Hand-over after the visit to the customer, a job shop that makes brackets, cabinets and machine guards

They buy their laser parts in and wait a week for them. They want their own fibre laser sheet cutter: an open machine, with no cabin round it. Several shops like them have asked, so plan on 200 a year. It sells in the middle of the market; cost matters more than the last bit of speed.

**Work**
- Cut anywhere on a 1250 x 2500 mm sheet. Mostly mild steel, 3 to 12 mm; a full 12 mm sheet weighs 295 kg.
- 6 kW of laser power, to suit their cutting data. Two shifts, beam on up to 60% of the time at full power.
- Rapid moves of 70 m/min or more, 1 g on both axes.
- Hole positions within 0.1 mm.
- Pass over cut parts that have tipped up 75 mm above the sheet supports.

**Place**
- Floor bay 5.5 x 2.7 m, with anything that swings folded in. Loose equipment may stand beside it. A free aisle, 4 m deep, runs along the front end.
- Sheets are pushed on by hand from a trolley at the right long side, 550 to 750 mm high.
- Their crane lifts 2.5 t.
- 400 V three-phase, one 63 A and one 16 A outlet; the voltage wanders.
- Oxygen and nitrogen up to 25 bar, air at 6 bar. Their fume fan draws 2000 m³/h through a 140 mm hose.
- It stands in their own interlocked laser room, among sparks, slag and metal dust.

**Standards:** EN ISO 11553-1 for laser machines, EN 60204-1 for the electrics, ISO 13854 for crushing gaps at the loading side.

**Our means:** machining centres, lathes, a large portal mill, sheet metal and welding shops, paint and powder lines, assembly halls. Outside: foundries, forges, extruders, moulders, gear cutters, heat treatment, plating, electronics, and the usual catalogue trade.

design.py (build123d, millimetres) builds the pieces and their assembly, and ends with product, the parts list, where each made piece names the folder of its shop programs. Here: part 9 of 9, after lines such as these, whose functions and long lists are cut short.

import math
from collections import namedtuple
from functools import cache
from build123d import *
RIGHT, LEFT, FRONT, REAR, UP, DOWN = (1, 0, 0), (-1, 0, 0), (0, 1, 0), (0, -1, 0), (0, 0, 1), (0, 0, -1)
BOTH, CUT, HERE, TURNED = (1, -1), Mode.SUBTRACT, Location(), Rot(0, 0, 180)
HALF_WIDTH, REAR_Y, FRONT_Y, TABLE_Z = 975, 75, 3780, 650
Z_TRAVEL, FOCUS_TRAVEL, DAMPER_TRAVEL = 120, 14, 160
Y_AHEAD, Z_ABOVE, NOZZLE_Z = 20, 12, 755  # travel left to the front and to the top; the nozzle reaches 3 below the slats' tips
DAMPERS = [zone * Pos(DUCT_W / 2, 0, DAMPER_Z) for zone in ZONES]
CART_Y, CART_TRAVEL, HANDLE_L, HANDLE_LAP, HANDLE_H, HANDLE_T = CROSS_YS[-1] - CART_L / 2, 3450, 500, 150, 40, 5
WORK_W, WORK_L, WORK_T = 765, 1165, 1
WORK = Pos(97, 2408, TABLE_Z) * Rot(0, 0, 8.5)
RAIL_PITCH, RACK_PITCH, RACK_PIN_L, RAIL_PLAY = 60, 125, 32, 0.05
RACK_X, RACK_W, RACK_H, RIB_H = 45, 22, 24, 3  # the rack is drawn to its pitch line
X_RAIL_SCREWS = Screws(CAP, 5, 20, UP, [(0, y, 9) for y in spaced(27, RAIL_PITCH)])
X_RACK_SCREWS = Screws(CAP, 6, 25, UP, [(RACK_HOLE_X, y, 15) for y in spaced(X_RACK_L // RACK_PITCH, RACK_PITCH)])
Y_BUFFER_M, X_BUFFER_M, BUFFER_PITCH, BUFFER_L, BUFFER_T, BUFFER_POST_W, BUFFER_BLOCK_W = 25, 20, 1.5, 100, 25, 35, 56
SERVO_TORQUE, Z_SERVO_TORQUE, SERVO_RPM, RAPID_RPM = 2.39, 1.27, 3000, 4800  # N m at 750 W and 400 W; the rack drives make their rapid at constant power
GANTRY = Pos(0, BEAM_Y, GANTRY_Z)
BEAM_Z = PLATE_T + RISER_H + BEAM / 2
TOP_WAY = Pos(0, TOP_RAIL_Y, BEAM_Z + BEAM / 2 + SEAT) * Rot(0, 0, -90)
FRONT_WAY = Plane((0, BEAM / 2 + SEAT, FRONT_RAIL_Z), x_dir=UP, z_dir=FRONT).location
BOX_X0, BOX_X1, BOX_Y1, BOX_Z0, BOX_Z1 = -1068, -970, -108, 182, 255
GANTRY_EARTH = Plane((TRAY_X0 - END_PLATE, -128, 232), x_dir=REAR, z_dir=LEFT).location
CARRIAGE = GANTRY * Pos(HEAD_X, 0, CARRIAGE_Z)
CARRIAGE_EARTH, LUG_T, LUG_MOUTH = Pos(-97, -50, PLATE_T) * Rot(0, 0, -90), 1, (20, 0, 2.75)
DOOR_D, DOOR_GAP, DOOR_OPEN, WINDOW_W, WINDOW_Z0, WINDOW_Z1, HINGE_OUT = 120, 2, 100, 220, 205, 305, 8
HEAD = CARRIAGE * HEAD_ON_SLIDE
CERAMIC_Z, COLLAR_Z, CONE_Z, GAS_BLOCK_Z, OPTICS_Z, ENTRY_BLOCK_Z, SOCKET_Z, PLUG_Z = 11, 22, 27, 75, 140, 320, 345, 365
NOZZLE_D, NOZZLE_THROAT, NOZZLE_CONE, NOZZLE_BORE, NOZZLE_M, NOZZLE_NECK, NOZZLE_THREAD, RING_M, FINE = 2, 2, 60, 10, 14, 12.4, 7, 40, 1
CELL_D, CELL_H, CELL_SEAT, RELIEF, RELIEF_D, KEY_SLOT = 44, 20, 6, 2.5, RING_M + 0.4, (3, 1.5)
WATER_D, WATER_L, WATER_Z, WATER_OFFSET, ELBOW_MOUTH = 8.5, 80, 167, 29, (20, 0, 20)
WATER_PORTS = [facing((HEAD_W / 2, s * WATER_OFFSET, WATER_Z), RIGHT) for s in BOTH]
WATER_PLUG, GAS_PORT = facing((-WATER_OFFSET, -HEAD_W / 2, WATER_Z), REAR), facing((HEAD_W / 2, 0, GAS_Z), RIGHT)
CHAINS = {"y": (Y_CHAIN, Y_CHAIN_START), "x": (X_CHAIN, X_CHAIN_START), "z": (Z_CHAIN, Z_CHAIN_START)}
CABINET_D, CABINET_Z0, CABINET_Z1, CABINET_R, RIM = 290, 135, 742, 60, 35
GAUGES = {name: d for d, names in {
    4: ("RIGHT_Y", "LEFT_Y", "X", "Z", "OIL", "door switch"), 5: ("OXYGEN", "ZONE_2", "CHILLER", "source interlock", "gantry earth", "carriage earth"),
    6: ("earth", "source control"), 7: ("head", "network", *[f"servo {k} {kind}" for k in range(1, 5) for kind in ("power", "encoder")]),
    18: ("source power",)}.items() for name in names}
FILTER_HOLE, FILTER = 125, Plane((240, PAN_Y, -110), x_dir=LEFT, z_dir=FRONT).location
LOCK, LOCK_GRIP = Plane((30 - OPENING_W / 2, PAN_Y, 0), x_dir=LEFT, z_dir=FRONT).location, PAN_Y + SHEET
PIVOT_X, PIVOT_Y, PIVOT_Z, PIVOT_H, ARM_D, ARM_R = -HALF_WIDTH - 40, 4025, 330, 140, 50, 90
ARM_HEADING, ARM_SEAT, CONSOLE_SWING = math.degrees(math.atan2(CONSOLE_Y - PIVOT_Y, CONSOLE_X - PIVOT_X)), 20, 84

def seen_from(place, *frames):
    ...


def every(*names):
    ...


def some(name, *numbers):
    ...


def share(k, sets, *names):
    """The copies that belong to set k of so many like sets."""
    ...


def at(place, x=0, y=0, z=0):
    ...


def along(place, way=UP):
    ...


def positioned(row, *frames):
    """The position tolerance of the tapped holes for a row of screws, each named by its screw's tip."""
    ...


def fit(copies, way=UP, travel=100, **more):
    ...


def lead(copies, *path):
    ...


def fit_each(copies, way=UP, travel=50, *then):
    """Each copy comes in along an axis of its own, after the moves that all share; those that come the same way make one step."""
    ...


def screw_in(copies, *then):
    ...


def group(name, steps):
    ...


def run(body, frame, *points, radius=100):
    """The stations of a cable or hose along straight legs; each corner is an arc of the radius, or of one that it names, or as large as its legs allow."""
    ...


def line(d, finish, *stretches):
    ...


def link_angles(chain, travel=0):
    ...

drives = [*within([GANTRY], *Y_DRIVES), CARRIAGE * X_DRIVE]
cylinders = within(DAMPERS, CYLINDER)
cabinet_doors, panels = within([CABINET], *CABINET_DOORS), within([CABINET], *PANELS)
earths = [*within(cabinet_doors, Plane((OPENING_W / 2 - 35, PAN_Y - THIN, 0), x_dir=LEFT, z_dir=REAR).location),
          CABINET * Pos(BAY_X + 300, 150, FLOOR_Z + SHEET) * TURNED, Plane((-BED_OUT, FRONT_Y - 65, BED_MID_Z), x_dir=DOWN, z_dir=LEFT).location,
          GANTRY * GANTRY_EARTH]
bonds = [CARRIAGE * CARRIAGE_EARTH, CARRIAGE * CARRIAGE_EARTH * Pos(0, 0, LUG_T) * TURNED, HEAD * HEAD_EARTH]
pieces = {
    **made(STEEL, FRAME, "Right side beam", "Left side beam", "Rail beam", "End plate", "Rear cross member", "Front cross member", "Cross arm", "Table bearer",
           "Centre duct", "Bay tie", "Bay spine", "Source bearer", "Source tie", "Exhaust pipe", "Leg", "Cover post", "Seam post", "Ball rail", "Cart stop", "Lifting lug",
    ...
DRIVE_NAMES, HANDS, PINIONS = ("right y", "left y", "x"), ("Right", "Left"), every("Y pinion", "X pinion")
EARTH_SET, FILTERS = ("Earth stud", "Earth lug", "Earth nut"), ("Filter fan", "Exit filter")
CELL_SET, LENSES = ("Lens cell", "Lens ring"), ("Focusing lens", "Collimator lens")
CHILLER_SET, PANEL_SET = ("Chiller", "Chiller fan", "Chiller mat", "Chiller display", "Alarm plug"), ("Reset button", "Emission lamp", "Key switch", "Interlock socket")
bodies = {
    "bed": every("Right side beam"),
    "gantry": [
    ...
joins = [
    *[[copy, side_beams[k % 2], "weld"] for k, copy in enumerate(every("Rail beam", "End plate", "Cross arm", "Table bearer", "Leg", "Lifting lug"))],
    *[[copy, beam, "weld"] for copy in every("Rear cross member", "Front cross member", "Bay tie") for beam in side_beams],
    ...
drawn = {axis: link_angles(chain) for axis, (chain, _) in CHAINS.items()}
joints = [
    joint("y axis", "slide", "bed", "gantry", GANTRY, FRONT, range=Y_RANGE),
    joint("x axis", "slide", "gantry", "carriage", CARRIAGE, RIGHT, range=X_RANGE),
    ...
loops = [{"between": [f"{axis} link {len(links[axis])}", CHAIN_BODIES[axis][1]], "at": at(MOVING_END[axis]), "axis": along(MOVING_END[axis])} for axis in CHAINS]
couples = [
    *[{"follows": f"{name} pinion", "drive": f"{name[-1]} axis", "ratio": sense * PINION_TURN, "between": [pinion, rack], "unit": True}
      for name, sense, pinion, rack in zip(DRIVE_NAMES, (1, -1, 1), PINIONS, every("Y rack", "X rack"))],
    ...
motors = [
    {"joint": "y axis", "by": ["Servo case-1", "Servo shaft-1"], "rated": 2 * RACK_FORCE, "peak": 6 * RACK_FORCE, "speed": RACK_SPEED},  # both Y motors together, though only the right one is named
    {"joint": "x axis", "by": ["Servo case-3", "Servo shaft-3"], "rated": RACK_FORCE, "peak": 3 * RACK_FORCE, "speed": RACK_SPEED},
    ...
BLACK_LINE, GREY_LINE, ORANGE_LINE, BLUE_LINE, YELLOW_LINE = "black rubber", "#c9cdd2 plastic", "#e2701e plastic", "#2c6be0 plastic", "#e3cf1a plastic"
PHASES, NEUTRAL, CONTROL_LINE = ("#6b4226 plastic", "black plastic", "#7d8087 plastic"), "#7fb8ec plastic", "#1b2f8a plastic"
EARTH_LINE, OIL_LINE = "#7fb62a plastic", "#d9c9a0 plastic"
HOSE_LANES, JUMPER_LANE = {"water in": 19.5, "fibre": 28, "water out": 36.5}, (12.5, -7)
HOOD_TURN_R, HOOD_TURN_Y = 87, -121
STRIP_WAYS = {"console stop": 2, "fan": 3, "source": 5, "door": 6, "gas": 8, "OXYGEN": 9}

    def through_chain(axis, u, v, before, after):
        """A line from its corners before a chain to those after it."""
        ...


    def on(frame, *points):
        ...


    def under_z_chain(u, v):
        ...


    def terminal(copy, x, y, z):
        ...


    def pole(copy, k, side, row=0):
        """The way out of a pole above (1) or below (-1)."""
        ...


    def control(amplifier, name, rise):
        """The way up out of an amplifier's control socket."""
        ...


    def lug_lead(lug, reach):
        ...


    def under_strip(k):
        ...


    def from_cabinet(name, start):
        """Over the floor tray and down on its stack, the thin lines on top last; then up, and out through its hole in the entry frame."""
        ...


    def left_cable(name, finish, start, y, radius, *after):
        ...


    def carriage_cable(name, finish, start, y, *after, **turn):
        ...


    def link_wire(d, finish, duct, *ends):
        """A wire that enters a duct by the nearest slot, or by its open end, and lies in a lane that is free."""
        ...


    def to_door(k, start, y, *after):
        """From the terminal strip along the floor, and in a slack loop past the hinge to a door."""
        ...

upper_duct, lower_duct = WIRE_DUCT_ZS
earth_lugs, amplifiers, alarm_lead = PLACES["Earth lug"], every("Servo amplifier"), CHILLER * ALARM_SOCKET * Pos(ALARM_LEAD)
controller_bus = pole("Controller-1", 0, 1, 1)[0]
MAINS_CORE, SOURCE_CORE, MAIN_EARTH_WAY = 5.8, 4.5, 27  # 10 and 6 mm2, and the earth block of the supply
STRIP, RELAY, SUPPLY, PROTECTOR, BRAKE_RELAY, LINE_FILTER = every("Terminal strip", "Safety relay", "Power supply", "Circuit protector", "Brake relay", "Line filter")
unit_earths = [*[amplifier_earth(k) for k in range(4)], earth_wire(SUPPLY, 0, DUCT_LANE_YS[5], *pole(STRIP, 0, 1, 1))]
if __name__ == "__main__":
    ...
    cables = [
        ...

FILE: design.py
        line(5, GREY_LINE, run("bed", HERE, controller_bus, (*controller_bus[:2], controller_bus[2] + 50), *control(amplifiers[3], "bus in", 34)[::-1], radius=25)),
        *[line(d, finish, run("bed", HERE, *control(out, f"{name} out", 30), *control(into, f"{name} in", 30)[::-1], radius=25))
          for name, d, finish in (("bus", 5, GREY_LINE), ("STO", 4, CONTROL_LINE)) for out, into in zip(amplifiers[1:], amplifiers)],
        line(4, CONTROL_LINE, to_door(0, pole(STRIP, STRIP_WAYS["fan"], -1), 190, *[terminal("Filter fan-1", *p) for p in ((-120, 70, -112), (-110, 70, -40), (-110, 0, -40), (-62, 0, -40))])),
        # earth
        *[line(4, EARTH_LINE, to_door(k, pole(STRIP, 25 - k, -1), (180, 155)[k], at(earths[k], 70, 0, 55), *lug_lead(earth_lugs[k], 50))) for k in range(2)],
        line(5, EARTH_LINE, run("bed", HERE, *pole(STRIP, 26, -1), terminal(STRIP, 120, 50, -65), terminal(STRIP, 170, 123, -55), *lug_lead(earth_lugs[2], 50))),
        line(GAUGES["earth"], EARTH_LINE, run("bed", HERE, *from_cabinet("earth", under_strip(23)), *lug_lead(earth_lugs[3], 90), radius=30)),
        left_cable("gantry earth", EARTH_LINE, under_strip(22), -220, 38, (BOX_X1 + 30, -220, BOX_Z0 - 15, 25), at(GANTRY_EARTH, 55, 0, 130),
                   *lug_lead(GANTRY.inverse() * earth_lugs[4], 35)),
        carriage_cable("carriage earth", EARTH_LINE, under_strip(21), HOOD_TURN_Y + 20, (*at(CARRIAGE_EARTH, 42, 0, LUG_MOUTH[2]), 20), at(CARRIAGE_EARTH, *LUG_MOUTH), radius=20, bend=35),
        line(4, EARTH_LINE, through_chain("z", *JUMPER_LANE, [*[(*point, 20) for point in lug_lead(bonds[1], 22)[::-1]],
                                                              *on(CARRIAGE, (-57, -20, 65, 30), (-57, -25, 265, 30), *[(*point, 30) for point in under_z_chain(*JUMPER_LANE)])],
                                          [*on(HEAD, (-JUMPER_LANE[0], -JUMPER_LANE[1], PLUG_Z + 140), (-40, 14, PLUG_Z + 75)), *lug_lead(bonds[2], 55)])),
        *unit_earths,
        link_wire(3.5, EARTH_LINE, lower_duct, pole(STRIP, MAIN_EARTH_WAY, 1), pole(LINE_FILTER, 4, -1)),
        link_wire(MAINS_CORE, EARTH_LINE, lower_duct, [terminal("Isolator body-1", -20, y, 55) for y in (-36, -80)] + [at(panels[0], 400, 50, lower_duct)],
                  pole(STRIP, MAIN_EARTH_WAY, 1, 1)),
        line(SOURCE_CORE, EARTH_LINE, run("bed", HERE, *under_strip(MAIN_EARTH_WAY),
                                          *[terminal("Contactor-2", -(GAUGES["source power"] + SOURCE_CORE) / 2, 40, z) for z in (-60, -40)], radius=3.5 * SOURCE_CORE)),
    ]

    # ---- Order of assembly
    # The wheel studs and the screws of ways, gantry and carriage that go into metal get medium thread locker; those of the head and in plastics go in dry.
    def mount(name, way, screws, travel=100):
        return fit(every(name), way, travel) + screw_in(every(screws))

    def lay_chain(axis):
        row, studs = [*every(f"{axis} chain link"), f"{axis} chain end-1"], every(f"{axis} chain pin")
        return [*group(f"{axis} chain", [step for link in row for step in fit_each([link], RIGHT, 70)] + fit_each(studs[2:], UP, 9)),
                {"put": [f"@{axis} chain"], "in_place": "threaded"}, *fit_each(studs[:2], UP, 9, (0, 0, 100)), *screw_in(every(f"{axis} tow screw"))]

    def damper(k):
        def mine(*names):
            return share(k, 6, *names)
        back, ahead, out = along(cylinders[k]), along(cylinders[k], DOWN), (along(DAMPERS[k], (100, 0, 0)), (0, 0, 400))
        return group(f"damper {k + 1}", [
            *fit(mine("Cylinder bracket")), *fit(mine("Cylinder barrel", "Cylinder rod"), back, 220), *fit(mine("Cylinder nut"), ahead, 220),
            *fit(mine("Rod nut")[:1], ahead, 30), *fit(mine("Damper gate"), ahead, 30), *fit(mine("Rod nut")[1:], ahead, 220),
        ]) + [*lead([f"@damper {k + 1}"], (0, 0, 11), *out), *[step for name in ("Bracket screw", "Damper guide", "Guide screw") for step in lead(mine(name), *out)],
              *lead(mine("Cylinder fitting"), (0, 0, -10), *out)]

    def rack_drive(k):
        def mine(*names):
            return share(k, 3, *names)
        return group(f"{DRIVE_NAMES[k]} drive", [
            *fit(mine("Drive plate")), *fit(mine("Reducer case", "Reducer output", "Reducer input")),
            *screw_in(mine("Reducer screw")[:2], along(drives[k], (0, 50, 0))), *screw_in(mine("Reducer screw")[2:], along(drives[k], (0, -50, 0))),
            *fit(PINIONS[k:k + 1], DOWN, 50), *fit(mine("Pinion washer"), DOWN), *screw_in(mine("Pinion end screw")),
            *fit(mine("Servo case", "Servo shaft")), *screw_in(mine("Servo screw")),
        ]) + [*fit(mine("Pinion guard")), *fit([f"@{DRIVE_NAMES[k]} drive"]), *fit_each(mine("Jack screw"), UP, 80), *screw_in(mine("Drive plate screw")),
              *fit(mine("Limit sensor", "Oil brush")), *fit(mine("Sensor nut"))]

    def lens_cell(k):
        return group(f"cell {k + 1}", [*fit(share(k, 2, "Lens cell")), *fit(every(LENSES[k])), *fit(share(k, 2, "Lens ring"))])

    def drawer(k):
        steps = [step for name in ("Window drawer", "Window seat", "Protective window", "Drawer seal") for step in fit(share(k, 3, name), DOWN)]
        return group(f"drawer {k + 1}", steps + fit(share(k, 3, "Drawer gasket"), REAR)) + fit([f"@drawer {k + 1}"], FRONT)

    def end_stops(name):
        return fit_each(every(name), UP, BUFFER_T + 2)

    def earth_point(k, *then):
        return [step for name in EARTH_SET[1:] for step in fit_each(share(k, 5, name), UP, 20, *then)]

    def cabinet_door(k):
        def mine(*names):
            return share(k, 2, *names)
        by_filter_hole = (0, -25, 0), along(cabinet_doors[k], FILTER.position - LOCK.position), (0, 100, 0)
        return group(f"cabinet door {k + 1}", [
            *fit(mine("Cabinet door")), *fit(mine("Door rib"), REAR), *fit(mine("Cabinet hinge eye"), (BOTH[k], 0, 0)), *fit(share(k, 5, "Earth stud"), REAR), *earth_point(k),
            *fit(mine("Door seal"), REAR), *fit(mine("Lock body", "Lock knob"), FRONT), *fit(mine("Lock nut"), REAR),
        ]) + [*lead([f"@cabinet door {k + 1}"], (0, 0, 25), (0, 100, 0)), *lead(mine("Lock cam"), *by_filter_hole), *lead(mine("Cam screw"), *by_filter_hole),
              *fit(every(FILTERS[k]), FRONT)]

    bed_steps = [
        {"put": ["Right side beam-1"]},
        *fit([*every("Rear cross member", "Front cross member"), *some("Cross arm", 1, 3)], LEFT), *fit(["Table bearer-1"]), *fit(["Centre duct-1"], UP, 320),
        *fit(["Table bearer-2", *some("Cross arm", 2, 4)], UP, 320), *fit(["Left side beam-1"], LEFT), *fit(every("Rail beam", "Bay spine")),
        *fit(every("Way pad", "Bay tie", "Apron", "Lifting lug")), *fit(every("Buffer post")), *fit(some("End plate", 1, 2), REAR), *fit(some("End plate", 3, 4), FRONT),
        *fit(every("Source bearer", "Exhaust pipe"), REAR, 500), *fit_each(every("Cover post", "Seam post"), RIGHT), *fit(every("Ball rail")),
        *group("line tray", fit(every("Line tray")) + fit(every("Line divider"))), *fit(["@line tray"], LEFT), *fit(["Earth stud-4"], LEFT),
        *fit_each(every("Cylinder hood", "Gate rail"), RIGHT, 30, (0, 0, 200)),
        *[step for name in ("Source tie", "Tube strap", "Cart track", "Cart stop", "Leg", "Leg plate", "Levelling foot") for step in fit(every(name), DOWN)],
        *[step for k in range(6) for step in damper(k)],
        *fit_each(every("Chute"), (0.28, 0, 0.96), 340), *screw_in(every("Chute screw")),
        *fit(every("Laser source", "Source panel", "Source plug"), REAR, 500), *screw_in(every("Source screw"), (0, 0, -65), (0, -500, 0)),
        *mount("Coil shelf", REAR, "Shelf screw", 500), {"put": every("Coil tie"), "in_place": "tied"}, *fit(every("Trunking"), RIGHT),
        *mount("Zone valves", LEFT, "Zone valve screw"), *earth_point(3),
        *group("cart", [*fit(every("Cart tub")), *fit(every("Cart wall"), UP, 120), *fit(every("Cart handle"), FRONT, 200), *fit(every("Cart axle"), DOWN),
                        *fit_each(every("Wheel")), *fit_each(every("Wheel stud"), UP, 70)]), *fit(["@cart"], FRONT, CART_TRAVEL),
        *group("table", [*fit(["Table end bar-1"]), *fit(every("Table side bar", "Comb"), FRONT), *fit(["Table front bar-1"], FRONT), *fit(every("Table post"), DOWN)]),
        *fit(["@table"], UP, 200), *screw_in(every("Post screw")), *mount("Bonding braid", FRONT, "Braid screw"), *mount("Duct roof", UP, "Roof screw", 200),
        *lead(every("Cross shield"), (0, 0, 30), (0, -30, 0), (0, 0, 200)), *fit(every("Slat"), UP, 60),
    ]
    gantry_steps = [
        *mount("Y rail", UP, "Y rail screw"), *mount("Y rack", UP, "Y rack screw"), *fit(every("Y rack pin")),
        *lead(some("Y block", 1, 2), (0, 550, 0), (0, 0, 100)), *lead(some("Y block", 3, 4), (0, 170, 0), (0, 0, 100)), *end_stops("Y buffer"),
        *[step for k, hand in enumerate(HANDS) for step in group(f"{hand.lower()} foot", [
            *fit(every(f"{hand} foot plate")), *fit_each(share(k, 2, "Way skirt"), LEFT), *screw_in(share(k, 2, "Skirt screw"))]) + fit([f"@{hand.lower()} foot"])],
        *screw_in(every("Y block screw")), *rack_drive(0), *rack_drive(1),
        *group("beam", [*fit(every("Beam")), *fit(every("Dowel"), DOWN), *mount("Riser", DOWN, "Beam screw"), *fit_each(every("X rail")), *screw_in(every("X rail screw")),
                        *mount("X rack", UP, "X rack screw"), *fit(every("X rack pin")),
                        *fit(some("X block", 3, 4), LEFT, 750), *fit(some("X block", 1, 2), LEFT, 750),
                        *fit(every("Buffer block", "Limit dog")), *screw_in(every("Buffer screw", "Dog screw")), *end_stops("Buffer"),
                        *fit(["Beam end plate-1"], RIGHT), *fit(["Beam end plate-2"], LEFT), *screw_in(every("Beam end screw"))]),
        *fit(["@beam"], UP, 300), *screw_in(every("Riser screw")),
        *group("tray", [*fit(every("Cable tray")), *fit(every("Clinch nut"), DOWN, 20), *fit(every("Tray end"), RIGHT), *fit(every("Chain box wall"), LEFT),
                        *fit(["Earth stud-5"]), *earth_point(4), *fit(every("Wall grommet"), LEFT), *fit(["Port grommet-1"], RIGHT),
                        *mount("X chain anchor", UP, "X anchor screw"), *mount("Gas valves", UP, "Valve screw"), *mount("Oil pump", UP, "Pump screw")]),
        *lead(["@tray"], (0, -20, 0), (0, 0, 200)), *lead(every("Tray screw"), (0, -100, 0), (0, 0, 200)),
        *mount("Tray lid", UP, "Lid screw"),
        *group("chain box", fit(every("Chain box")) + fit(every("Chain box floor"), DOWN)), *fit(["@chain box"], UP, 150), *screw_in(every("Chain box screw")),
    ]
    head_steps = group("cutting head", [
        *fit(every("Optics housing")), *fit(every("Water plug"), REAR), *fit(every("Water fitting"), RIGHT), *lens_cell(0), *fit(["@cell 1"], DOWN),
        *fit(every("Aperture ring"), DOWN), *fit(every("Housing seal"), DOWN), *mount("Gas block", DOWN, "Gas block screw"),
        *fit_each(every("Centring screw", "Centring plunger")),
        *group("collimator", [*fit(every("Collimator slider")), *fit(every("Slider bushing")), *fit(every("Home flag"), LEFT),
                              *fit(every("Focus actuator case", "Focus actuator rod"))]),
        *fit(["@collimator"], FRONT), *screw_in(every("Actuator screw")), *fit(every("Guide rod"), UP, 170),
        *fit(every("Roof gasket")), *mount("Entry block", UP, "Entry block screw"),
        *lens_cell(1), *lead(["@cell 2"], (0, 0, CELL_H + 1), (0, 100, 0)), *fit(every("Cell screw"), FRONT),
        *fit(every("Cover gasket"), FRONT), *mount("Optics cover", FRONT, "Optics cover screw"),
        *drawer(0), *drawer(1), *drawer(2), *screw_in(every("Drawer screw")),
        *fit(every("Gas ring"), DOWN), *fit(every("Cone seal"), DOWN), *mount("Sensor cone", DOWN, "Cone screw"), *fit(every("Sensor jack"), LEFT),
        *[step for name in ("Contact pin", "Ceramic seal", "Ceramic ring", "Ring nut", "Nozzle") for step in fit(every(name), DOWN)], *fit(every("Gas fitting"), RIGHT),
        *fit(every("Socket seal")), *fit(every("Fibre socket", "Fibre plug")), *screw_in(every("Socket screw")), *fit(every("Head connector", "Home sensor"), LEFT),
        *mount("Preamplifier", LEFT, "Preamplifier screw"),
    ])
    carriage_steps = [
        *mount("Carriage plate", UP, "Top block screw"), *rack_drive(2),
        *group("z base", [*fit(every("Z base")), *fit(every("Z sensor"), REAR), *fit(every("Z sensor nut"), REAR), *mount("Oil distributor", REAR, "Distributor screw")]),
        *fit(["@z base"], FRONT), *screw_in(every("Front block screw", "Z base screw")),
        *mount("Z rail", FRONT, "Z rail screw"), *fit(some("Z block", 1, 2), UP, 220), *fit(some("Z block", 3, 4), UP, 120),
        *group("ball screw", [*fit(every("Ball screw", "Ball nut")), *mount("Nut housing", DOWN, "Ball nut screw", 220),
                              *group("fixed end", fit(every("Fixed support", "Fixed race")) + fit(every("Upper Z buffer"), DOWN)), *fit(["@fixed end"]),
                              *fit(every("Screw locknut")), *fit(every("Coupling")),
                              *group("floating end", fit(every("Floating support", "Floating race")) + fit(every("Lower Z buffer"))), *fit(["@floating end"], DOWN)]),
        *fit(["@ball screw"], FRONT), *screw_in(every("Support screw")), *mount("Z motor plate", UP, "Motor plate screw"),
        *fit(every("Z servo case", "Z servo shaft")), *screw_in(every("Z servo screw")),
        *fit(every("Z slide"), FRONT), *screw_in(every("Z block screw", "Nut housing screw")), *mount("Chain mast", FRONT, "Mast screw"),
        *mount("Z vane", FRONT, "Vane screw"),
        *head_steps, *fit(["@cutting head"], FRONT), *screw_in(every("Head screw")),
        *[step for lug in every("Bonding lug") for step in fit_each([lug], UP, 20)], *screw_in(every("Bonding screw")),
        *fit(every("Rear bellows", "Front bellows", "Left bellows", "Right bellows"), UP, 60), *screw_in(every("Y bellows screw", "X bellows screw")),
        *[step for k in range(2) for step in group(f"end cap {k + 1}", fit(share(k, 2, "End cap")) + fit(share(k, 2, "End cap top"))) + fit([f"@end cap {k + 1}"], UP, 330)],
        *screw_in(every("End cap screw")),
        *group("hood", [*fit(every("Hood")), *fit(every("Hood side"), LEFT), *fit(every("Hatch nut"), FRONT, 20), *fit(every("Hood top")),
                        *fit(every("Z chain bracket")), *fit(every("X chain bracket"), REAR),
                        *fit(every("Door hinge pin"), RIGHT), *fit(every("Hood grommet"), REAR), *fit(every("Hood top grommet")), *mount("Door switch", FRONT, "Door switch screw"),
                        *mount("Door catch", FRONT, "Door catch screw")]),
        *fit(["@hood"], UP, 550), *screw_in(every("Hood screw")),
        *group("head door", [*fit(every("Head door")), *fit_each(every("Door hinge eye"), RIGHT), *fit_each(every("Door pane", "Door magnet"), REAR, 130),
                             *screw_in(every("Door magnet screw"))]),
        *lead(["@head door"], (0, 0, 25), (150, 150, 0)),
    ]
    cabinet_steps = group("cabinet", [
        *fit(every("Cabinet shell")), *fit(every("Cabinet back"), REAR), *fit(every("Cabinet rim"), REAR), *fit(every("Cabinet floor"), DOWN),
        *group("floor tray", fit(every("Floor tray")) + fit(every("Floor divider"))), *fit(["@floor tray"], FRONT, CABINET_D),
        *fit(every("Panel boss", "Pivot doubler"), FRONT, CABINET_D), *fit(["Earth stud-3", "Mullion-1"], FRONT, CABINET_D),
        *fit(every("Cabinet front"), FRONT), *fit(every("Cabinet hinge pin"), FRONT), *earth_point(2, (0, 0, 100), (0, 200, 0)),
        *fit(every("Pivot block"), LEFT), *lead(every("Pivot screw"), (250, 0, 0), (0, 200, 0)),
        *group("entry", fit(["Entry frame-1"]) + fit(every("Signal insert", "Power insert")) + fit(["Entry frame-2"])), *lead(["@entry"], (0, 30, 0), (250, 0, 60), (0, 300, 0)),
        *fit(every("Mains gland", "Console gland"), DOWN), *lead(every("Mains gland nut", "Console gland nut"), (0, 0, 100), (150, 0, 0), (0, 300, 0)),
        *fit(["Stop plate-1"], FRONT), *fit_each(["Isolator-1", "Stop button-1", *every(*PANEL_SET)], UP, 70),
        *[step for nuts, s in (((1, 2), -1), ((3, 4, 5), 1)) for step in fit_each(some("Button nut", *nuts), DOWN, 60, (s * 250, 0, -60), (0, 300, 0))],
        *lead(every("Isolator body"), (0, -25, 0), (-250, 0, 0), (0, 300, 0)), *lead(every("Top trunking"), (0, 60, 0), (0, 0, -100), (0, 300, 0)),
        *group("switchgear", [*fit(every("Switchgear plate")), *mount("DIN rail", FRONT, "DIN rail screw"),
                              *fit(every("Breaker", "Line filter", "Contactor", "Safety relay", "Power supply", "Circuit protector", "Brake relay", "Terminal strip"), FRONT)]),
        *group("amplifiers", [*fit(every("Amplifier plate")), *fit(every("Standoff"), REAR), *mount("Interface board", FRONT, "Board screw"),
                              *fit(every("Servo amplifier", "Controller"), FRONT), *screw_in(every("Amplifier screw"))]),
        *fit(["@switchgear"], FRONT, CABINET_D), *fit(["@amplifiers"], FRONT, CABINET_D), *screw_in(every("Panel screw")),
        *mount("Wire duct", FRONT, "Wire duct screw", CABINET_D), *fit(every("Wire duct lid"), FRONT, CABINET_D),
    ])
    console_steps = group("console", [
        *fit(every("Console shell")), *fit_each(every("Screen nut"), UP, 10, (500, 0, 0)),
        *fit(["Console cheek-1"], RIGHT), *fit(["Console cheek-2"], LEFT), *fit(every("Console base"), DOWN), *fit(every("Console arm"), DOWN),
        *fit(every("Arm grommet"), UP, 400), *fit(every("Desk grommet"), UP, 20), *fit_each(every("Screen"), FRONT, 60), *screw_in(every("Screen screw")),
        *fit(["Stop plate-2"], UP, 20), *fit(["Stop button-2"]), *fit(["Button nut-6"], DOWN), *fit(every("Base plug"), DOWN, 20),
    ])

    cover_steps = [
        *group("trough", [*fit(every("Chain trough")), *fit(["Y chain anchor-1"]), *screw_in(every("Y anchor screw"))]),
        *group("left cover", [*fit(every("Left side cover")), *fit(every("Gas regulator", "Inlet union"), LEFT), *fit(every("Inlet nut"), RIGHT),
                              *mount("Air unit", LEFT, "Air unit screw")]),
        *fit(every("Right side cover"), RIGHT), *fit(every("Ball transfer"), UP, 20), *fit(["@left cover"], LEFT),
        *screw_in(every("Right cover screw", "Left cover screw", "Middle cover screw")),
        *fit(["@trough"], LEFT), *screw_in(every("Trough screw")), *fit(every("Slot grommet", "Valve hatch"), LEFT, 20), *fit(["Z chain anchor-1"]), *screw_in(every("Z anchor screw")),
        *lay_chain("Y"), *lay_chain("X"), *lay_chain("Z"), *lead(every("Hood hatch"), (0, -40, 0), (0, 0, 300)), *screw_in(every("Hatch screw")),
        *group("motor cover", fit(every("Motor cover")) + fit(every("Motor cover top"), UP, 300) + fit(every("Motor cover trim"), DOWN, 250)),
        *fit(["@motor cover"], UP, 300), *screw_in(every("Motor cover screw")),
        *group("rear cover", [*fit(every("Rear band")), *fit(every("Rear panel"), REAR), *fit(every("Rear liner"), FRONT)]), *fit(["@rear cover"], REAR),
        *screw_in(every("Rear cover screw")), *fit(every("Hose clip"), REAR), {"put": every("Exhaust hose"), "in_place": "threaded"},
        *cabinet_steps, *fit(["@cabinet"], FRONT),
        *[step for k, s in enumerate(BOTH) for step in lead(share(k, 2, "Cabinet screw"), (0, 215 - 20 * s, 0), (-200 * s, 0, 0), (0, 140, 0))],
        *fit(every("Left rear lid"), UP, 250), *fit(every("Left front lid"), LEFT), *screw_in(every("Left lid screw")),
        *cabinet_door(0), *cabinet_door(1), *fit(every("Pivot bush"), UP, PIVOT_H + 10),
        *console_steps, *fit(["@console"], UP, 130), *screw_in(every("Arm stop screw")), *fit(every("Friction screw"), LEFT),
        *fit(every("Keyboard")), *fit(every("Remote", "Remote magnet"), RIGHT), *fit(every("Work sheet")),
        *fit(every(*CHILLER_SET), LEFT), *fit(every("Stabiliser", "Meter"), LEFT), *fit(every("Chiller plug", "Mains plug")),
    ]

    FRAMES, DISC_R = 12, 280
    CUT_Z = TABLE_Z + WORK_T + 1 - NOZZLE_Z
    disc = WORK.position - HEAD.position

    def pose(x, y, z, **more):
        travel = {"x": x, "y": -y, "z": z}
        bends = {f"{axis} link {k + 1}": round(angle - drawn[axis][k], 4)
                 for axis, (chain, _) in CHAINS.items() for k, angle in enumerate(link_angles(chain, travel[axis]))}
        return {"move": {"x axis": x, "y axis": y, "z axis": z, **more, **bends}, "seconds": 1 / FRAMES, "steady": True}

    def eased(frames):
        return [(1 - math.cos(math.pi * (k + 1) / frames)) / 2 for k in range(frames)]

    def dampers(part):
        return {f"damper {k}": part * DAMPER_TRAVEL for k in (3, 4)}

    show = [
        {"move": {"head door": DOOR_OPEN}, "seconds": 9 / FRAMES},
        *[pose(t * disc.X, t * (disc.Y + DISC_R), 0, **dampers(t)) for t in eased(13)],
        *[pose(disc.X, disc.Y + DISC_R, t * CUT_Z, focus=-2 * t) for t in eased(5)],
        *[pose(disc.X + DISC_R * math.sin(math.tau * t), disc.Y + DISC_R * math.cos(math.tau * t), CUT_Z) for t in eased(36)],
        *[pose(disc.X, disc.Y + DISC_R, (1 - t) * CUT_Z, focus=2 * t - 2) for t in eased(5)],
        *[pose((1 - t) * disc.X, (1 - t) * (disc.Y + DISC_R), 0, **dampers(1 - t)) for t in eased(13)],
    ]

    # ---- Tolerances: the portal mill cuts the beam's seats and holes in one set-up; its datums are the top rail's seat, the rib and the rail's middle hole
    top_seat, front_seat = seen_from(Pos(0, 0, BEAM_Z), TOP_WAY, FRONT_WAY)
    tolerances = {
        "Beam": {"general": "ISO 2768-mK", "datums": [at(top_seat, y=RAIL_PITCH / 2), at(top_seat, RACK_X, 0, RIB_H / 2), at(top_seat, z=-X_RAIL_SCREWS.d)],
                 "features": positioned(X_RAIL_SCREWS, top_seat, front_seat) + positioned(X_RACK_SCREWS, top_seat)},
    }

    product = {
        "name": "Fibre laser sheet cutter 1300 x 2500, 6 kW",
        "yearly": 200,
        "pieces": pieces, "bodies": bodies, "joins": joins, "joints": joints, "loops": loops, "couples": couples, "drives": motors,
        "stops": [{"joint": "console", "at": end, "between": ["Arm stop screw-1", "Pivot block-1"]} for end in (-CONSOLE_SWING, 0)],
        "slings": [*[[copy, "bed", "gantry"] for copy in every("Rear bellows", "Front bellows")],
                   *[[copy, "gantry", "carriage"] for copy in every("Left bellows", "Right bellows")]],
        "tools": [{"on": "Nozzle-1", "at": at(HEAD), "payload_kg": 0}],
        "cables": cables,
        "tolerances": tolerances,
        "order": bed_steps + gantry_steps + carriage_steps + cover_steps,
        "show": show,
        "carries": [{"on": every("Slat"), "newtons": 5000}],  # a whole sheet of 20 mm steel
        "beside": every(*CHILLER_SET, "Stabiliser", "Meter"),
        "spec": {
            "grams": 1900000,
            "size": [None, 4700, None], "volts": 400, "watts": 30000,
            "mates": [["Way pad-1", "rail bed 20"], ["Beam-1", "rail bed 20"], ["Z base-1", "rail bed 15"], ["Right foot plate-1", "flange block 20 table"],
                      ["Carriage plate-1", "flange block 20 table"], ["Z slide-1", "square block 15 table"], ["Drive plate-1", "planetary square 90 mount"],
                      ["Z motor plate-1", "servo 60 input"], ["Nut housing-1", "nut housing 16"], ["Z base-1", "BK 12 base"], ["Z base-1", "BF 12 base"],
                      ["Cylinder bracket-1", "mini bracket 25"], ["Gas block-1", "G1/8 port"], ["Cabinet front-1", "22 hole"]],
            "work": [{"drive": "z screw", "by": "motor", "out": "z axis", "travel": Z_TRAVEL, "newtons": 200, "rated": 1000 * Z_SERVO_TORQUE}],
            # The gantry and the carriage at 1 g; the cutting gas
            "loads": [{"on": "Beam-1", "newtons": 1750, "way": list(FRONT)}, {"on": "Carriage plate-1", "newtons": 440, "way": list(RIGHT)},
                      {"in": "Sensor cone-1", "bar": 25}],
            "flows": [{"of": "nitrogen", "bar": 25, "in": at(HEAD * GAS_PORT * Pos(ELBOW_MOUTH), x=-4), "out": at(HEAD, z=1), "bore": NOZZLE_D},
                      {"of": "water", "bar": 4, "in": at(HEAD * WATER_PORTS[1] * Pos(ELBOW_MOUTH), x=-4),
                       "out": at(HEAD * WATER_PORTS[0] * Pos(ELBOW_MOUTH), x=-4), "bore": 4}],
        },
    }
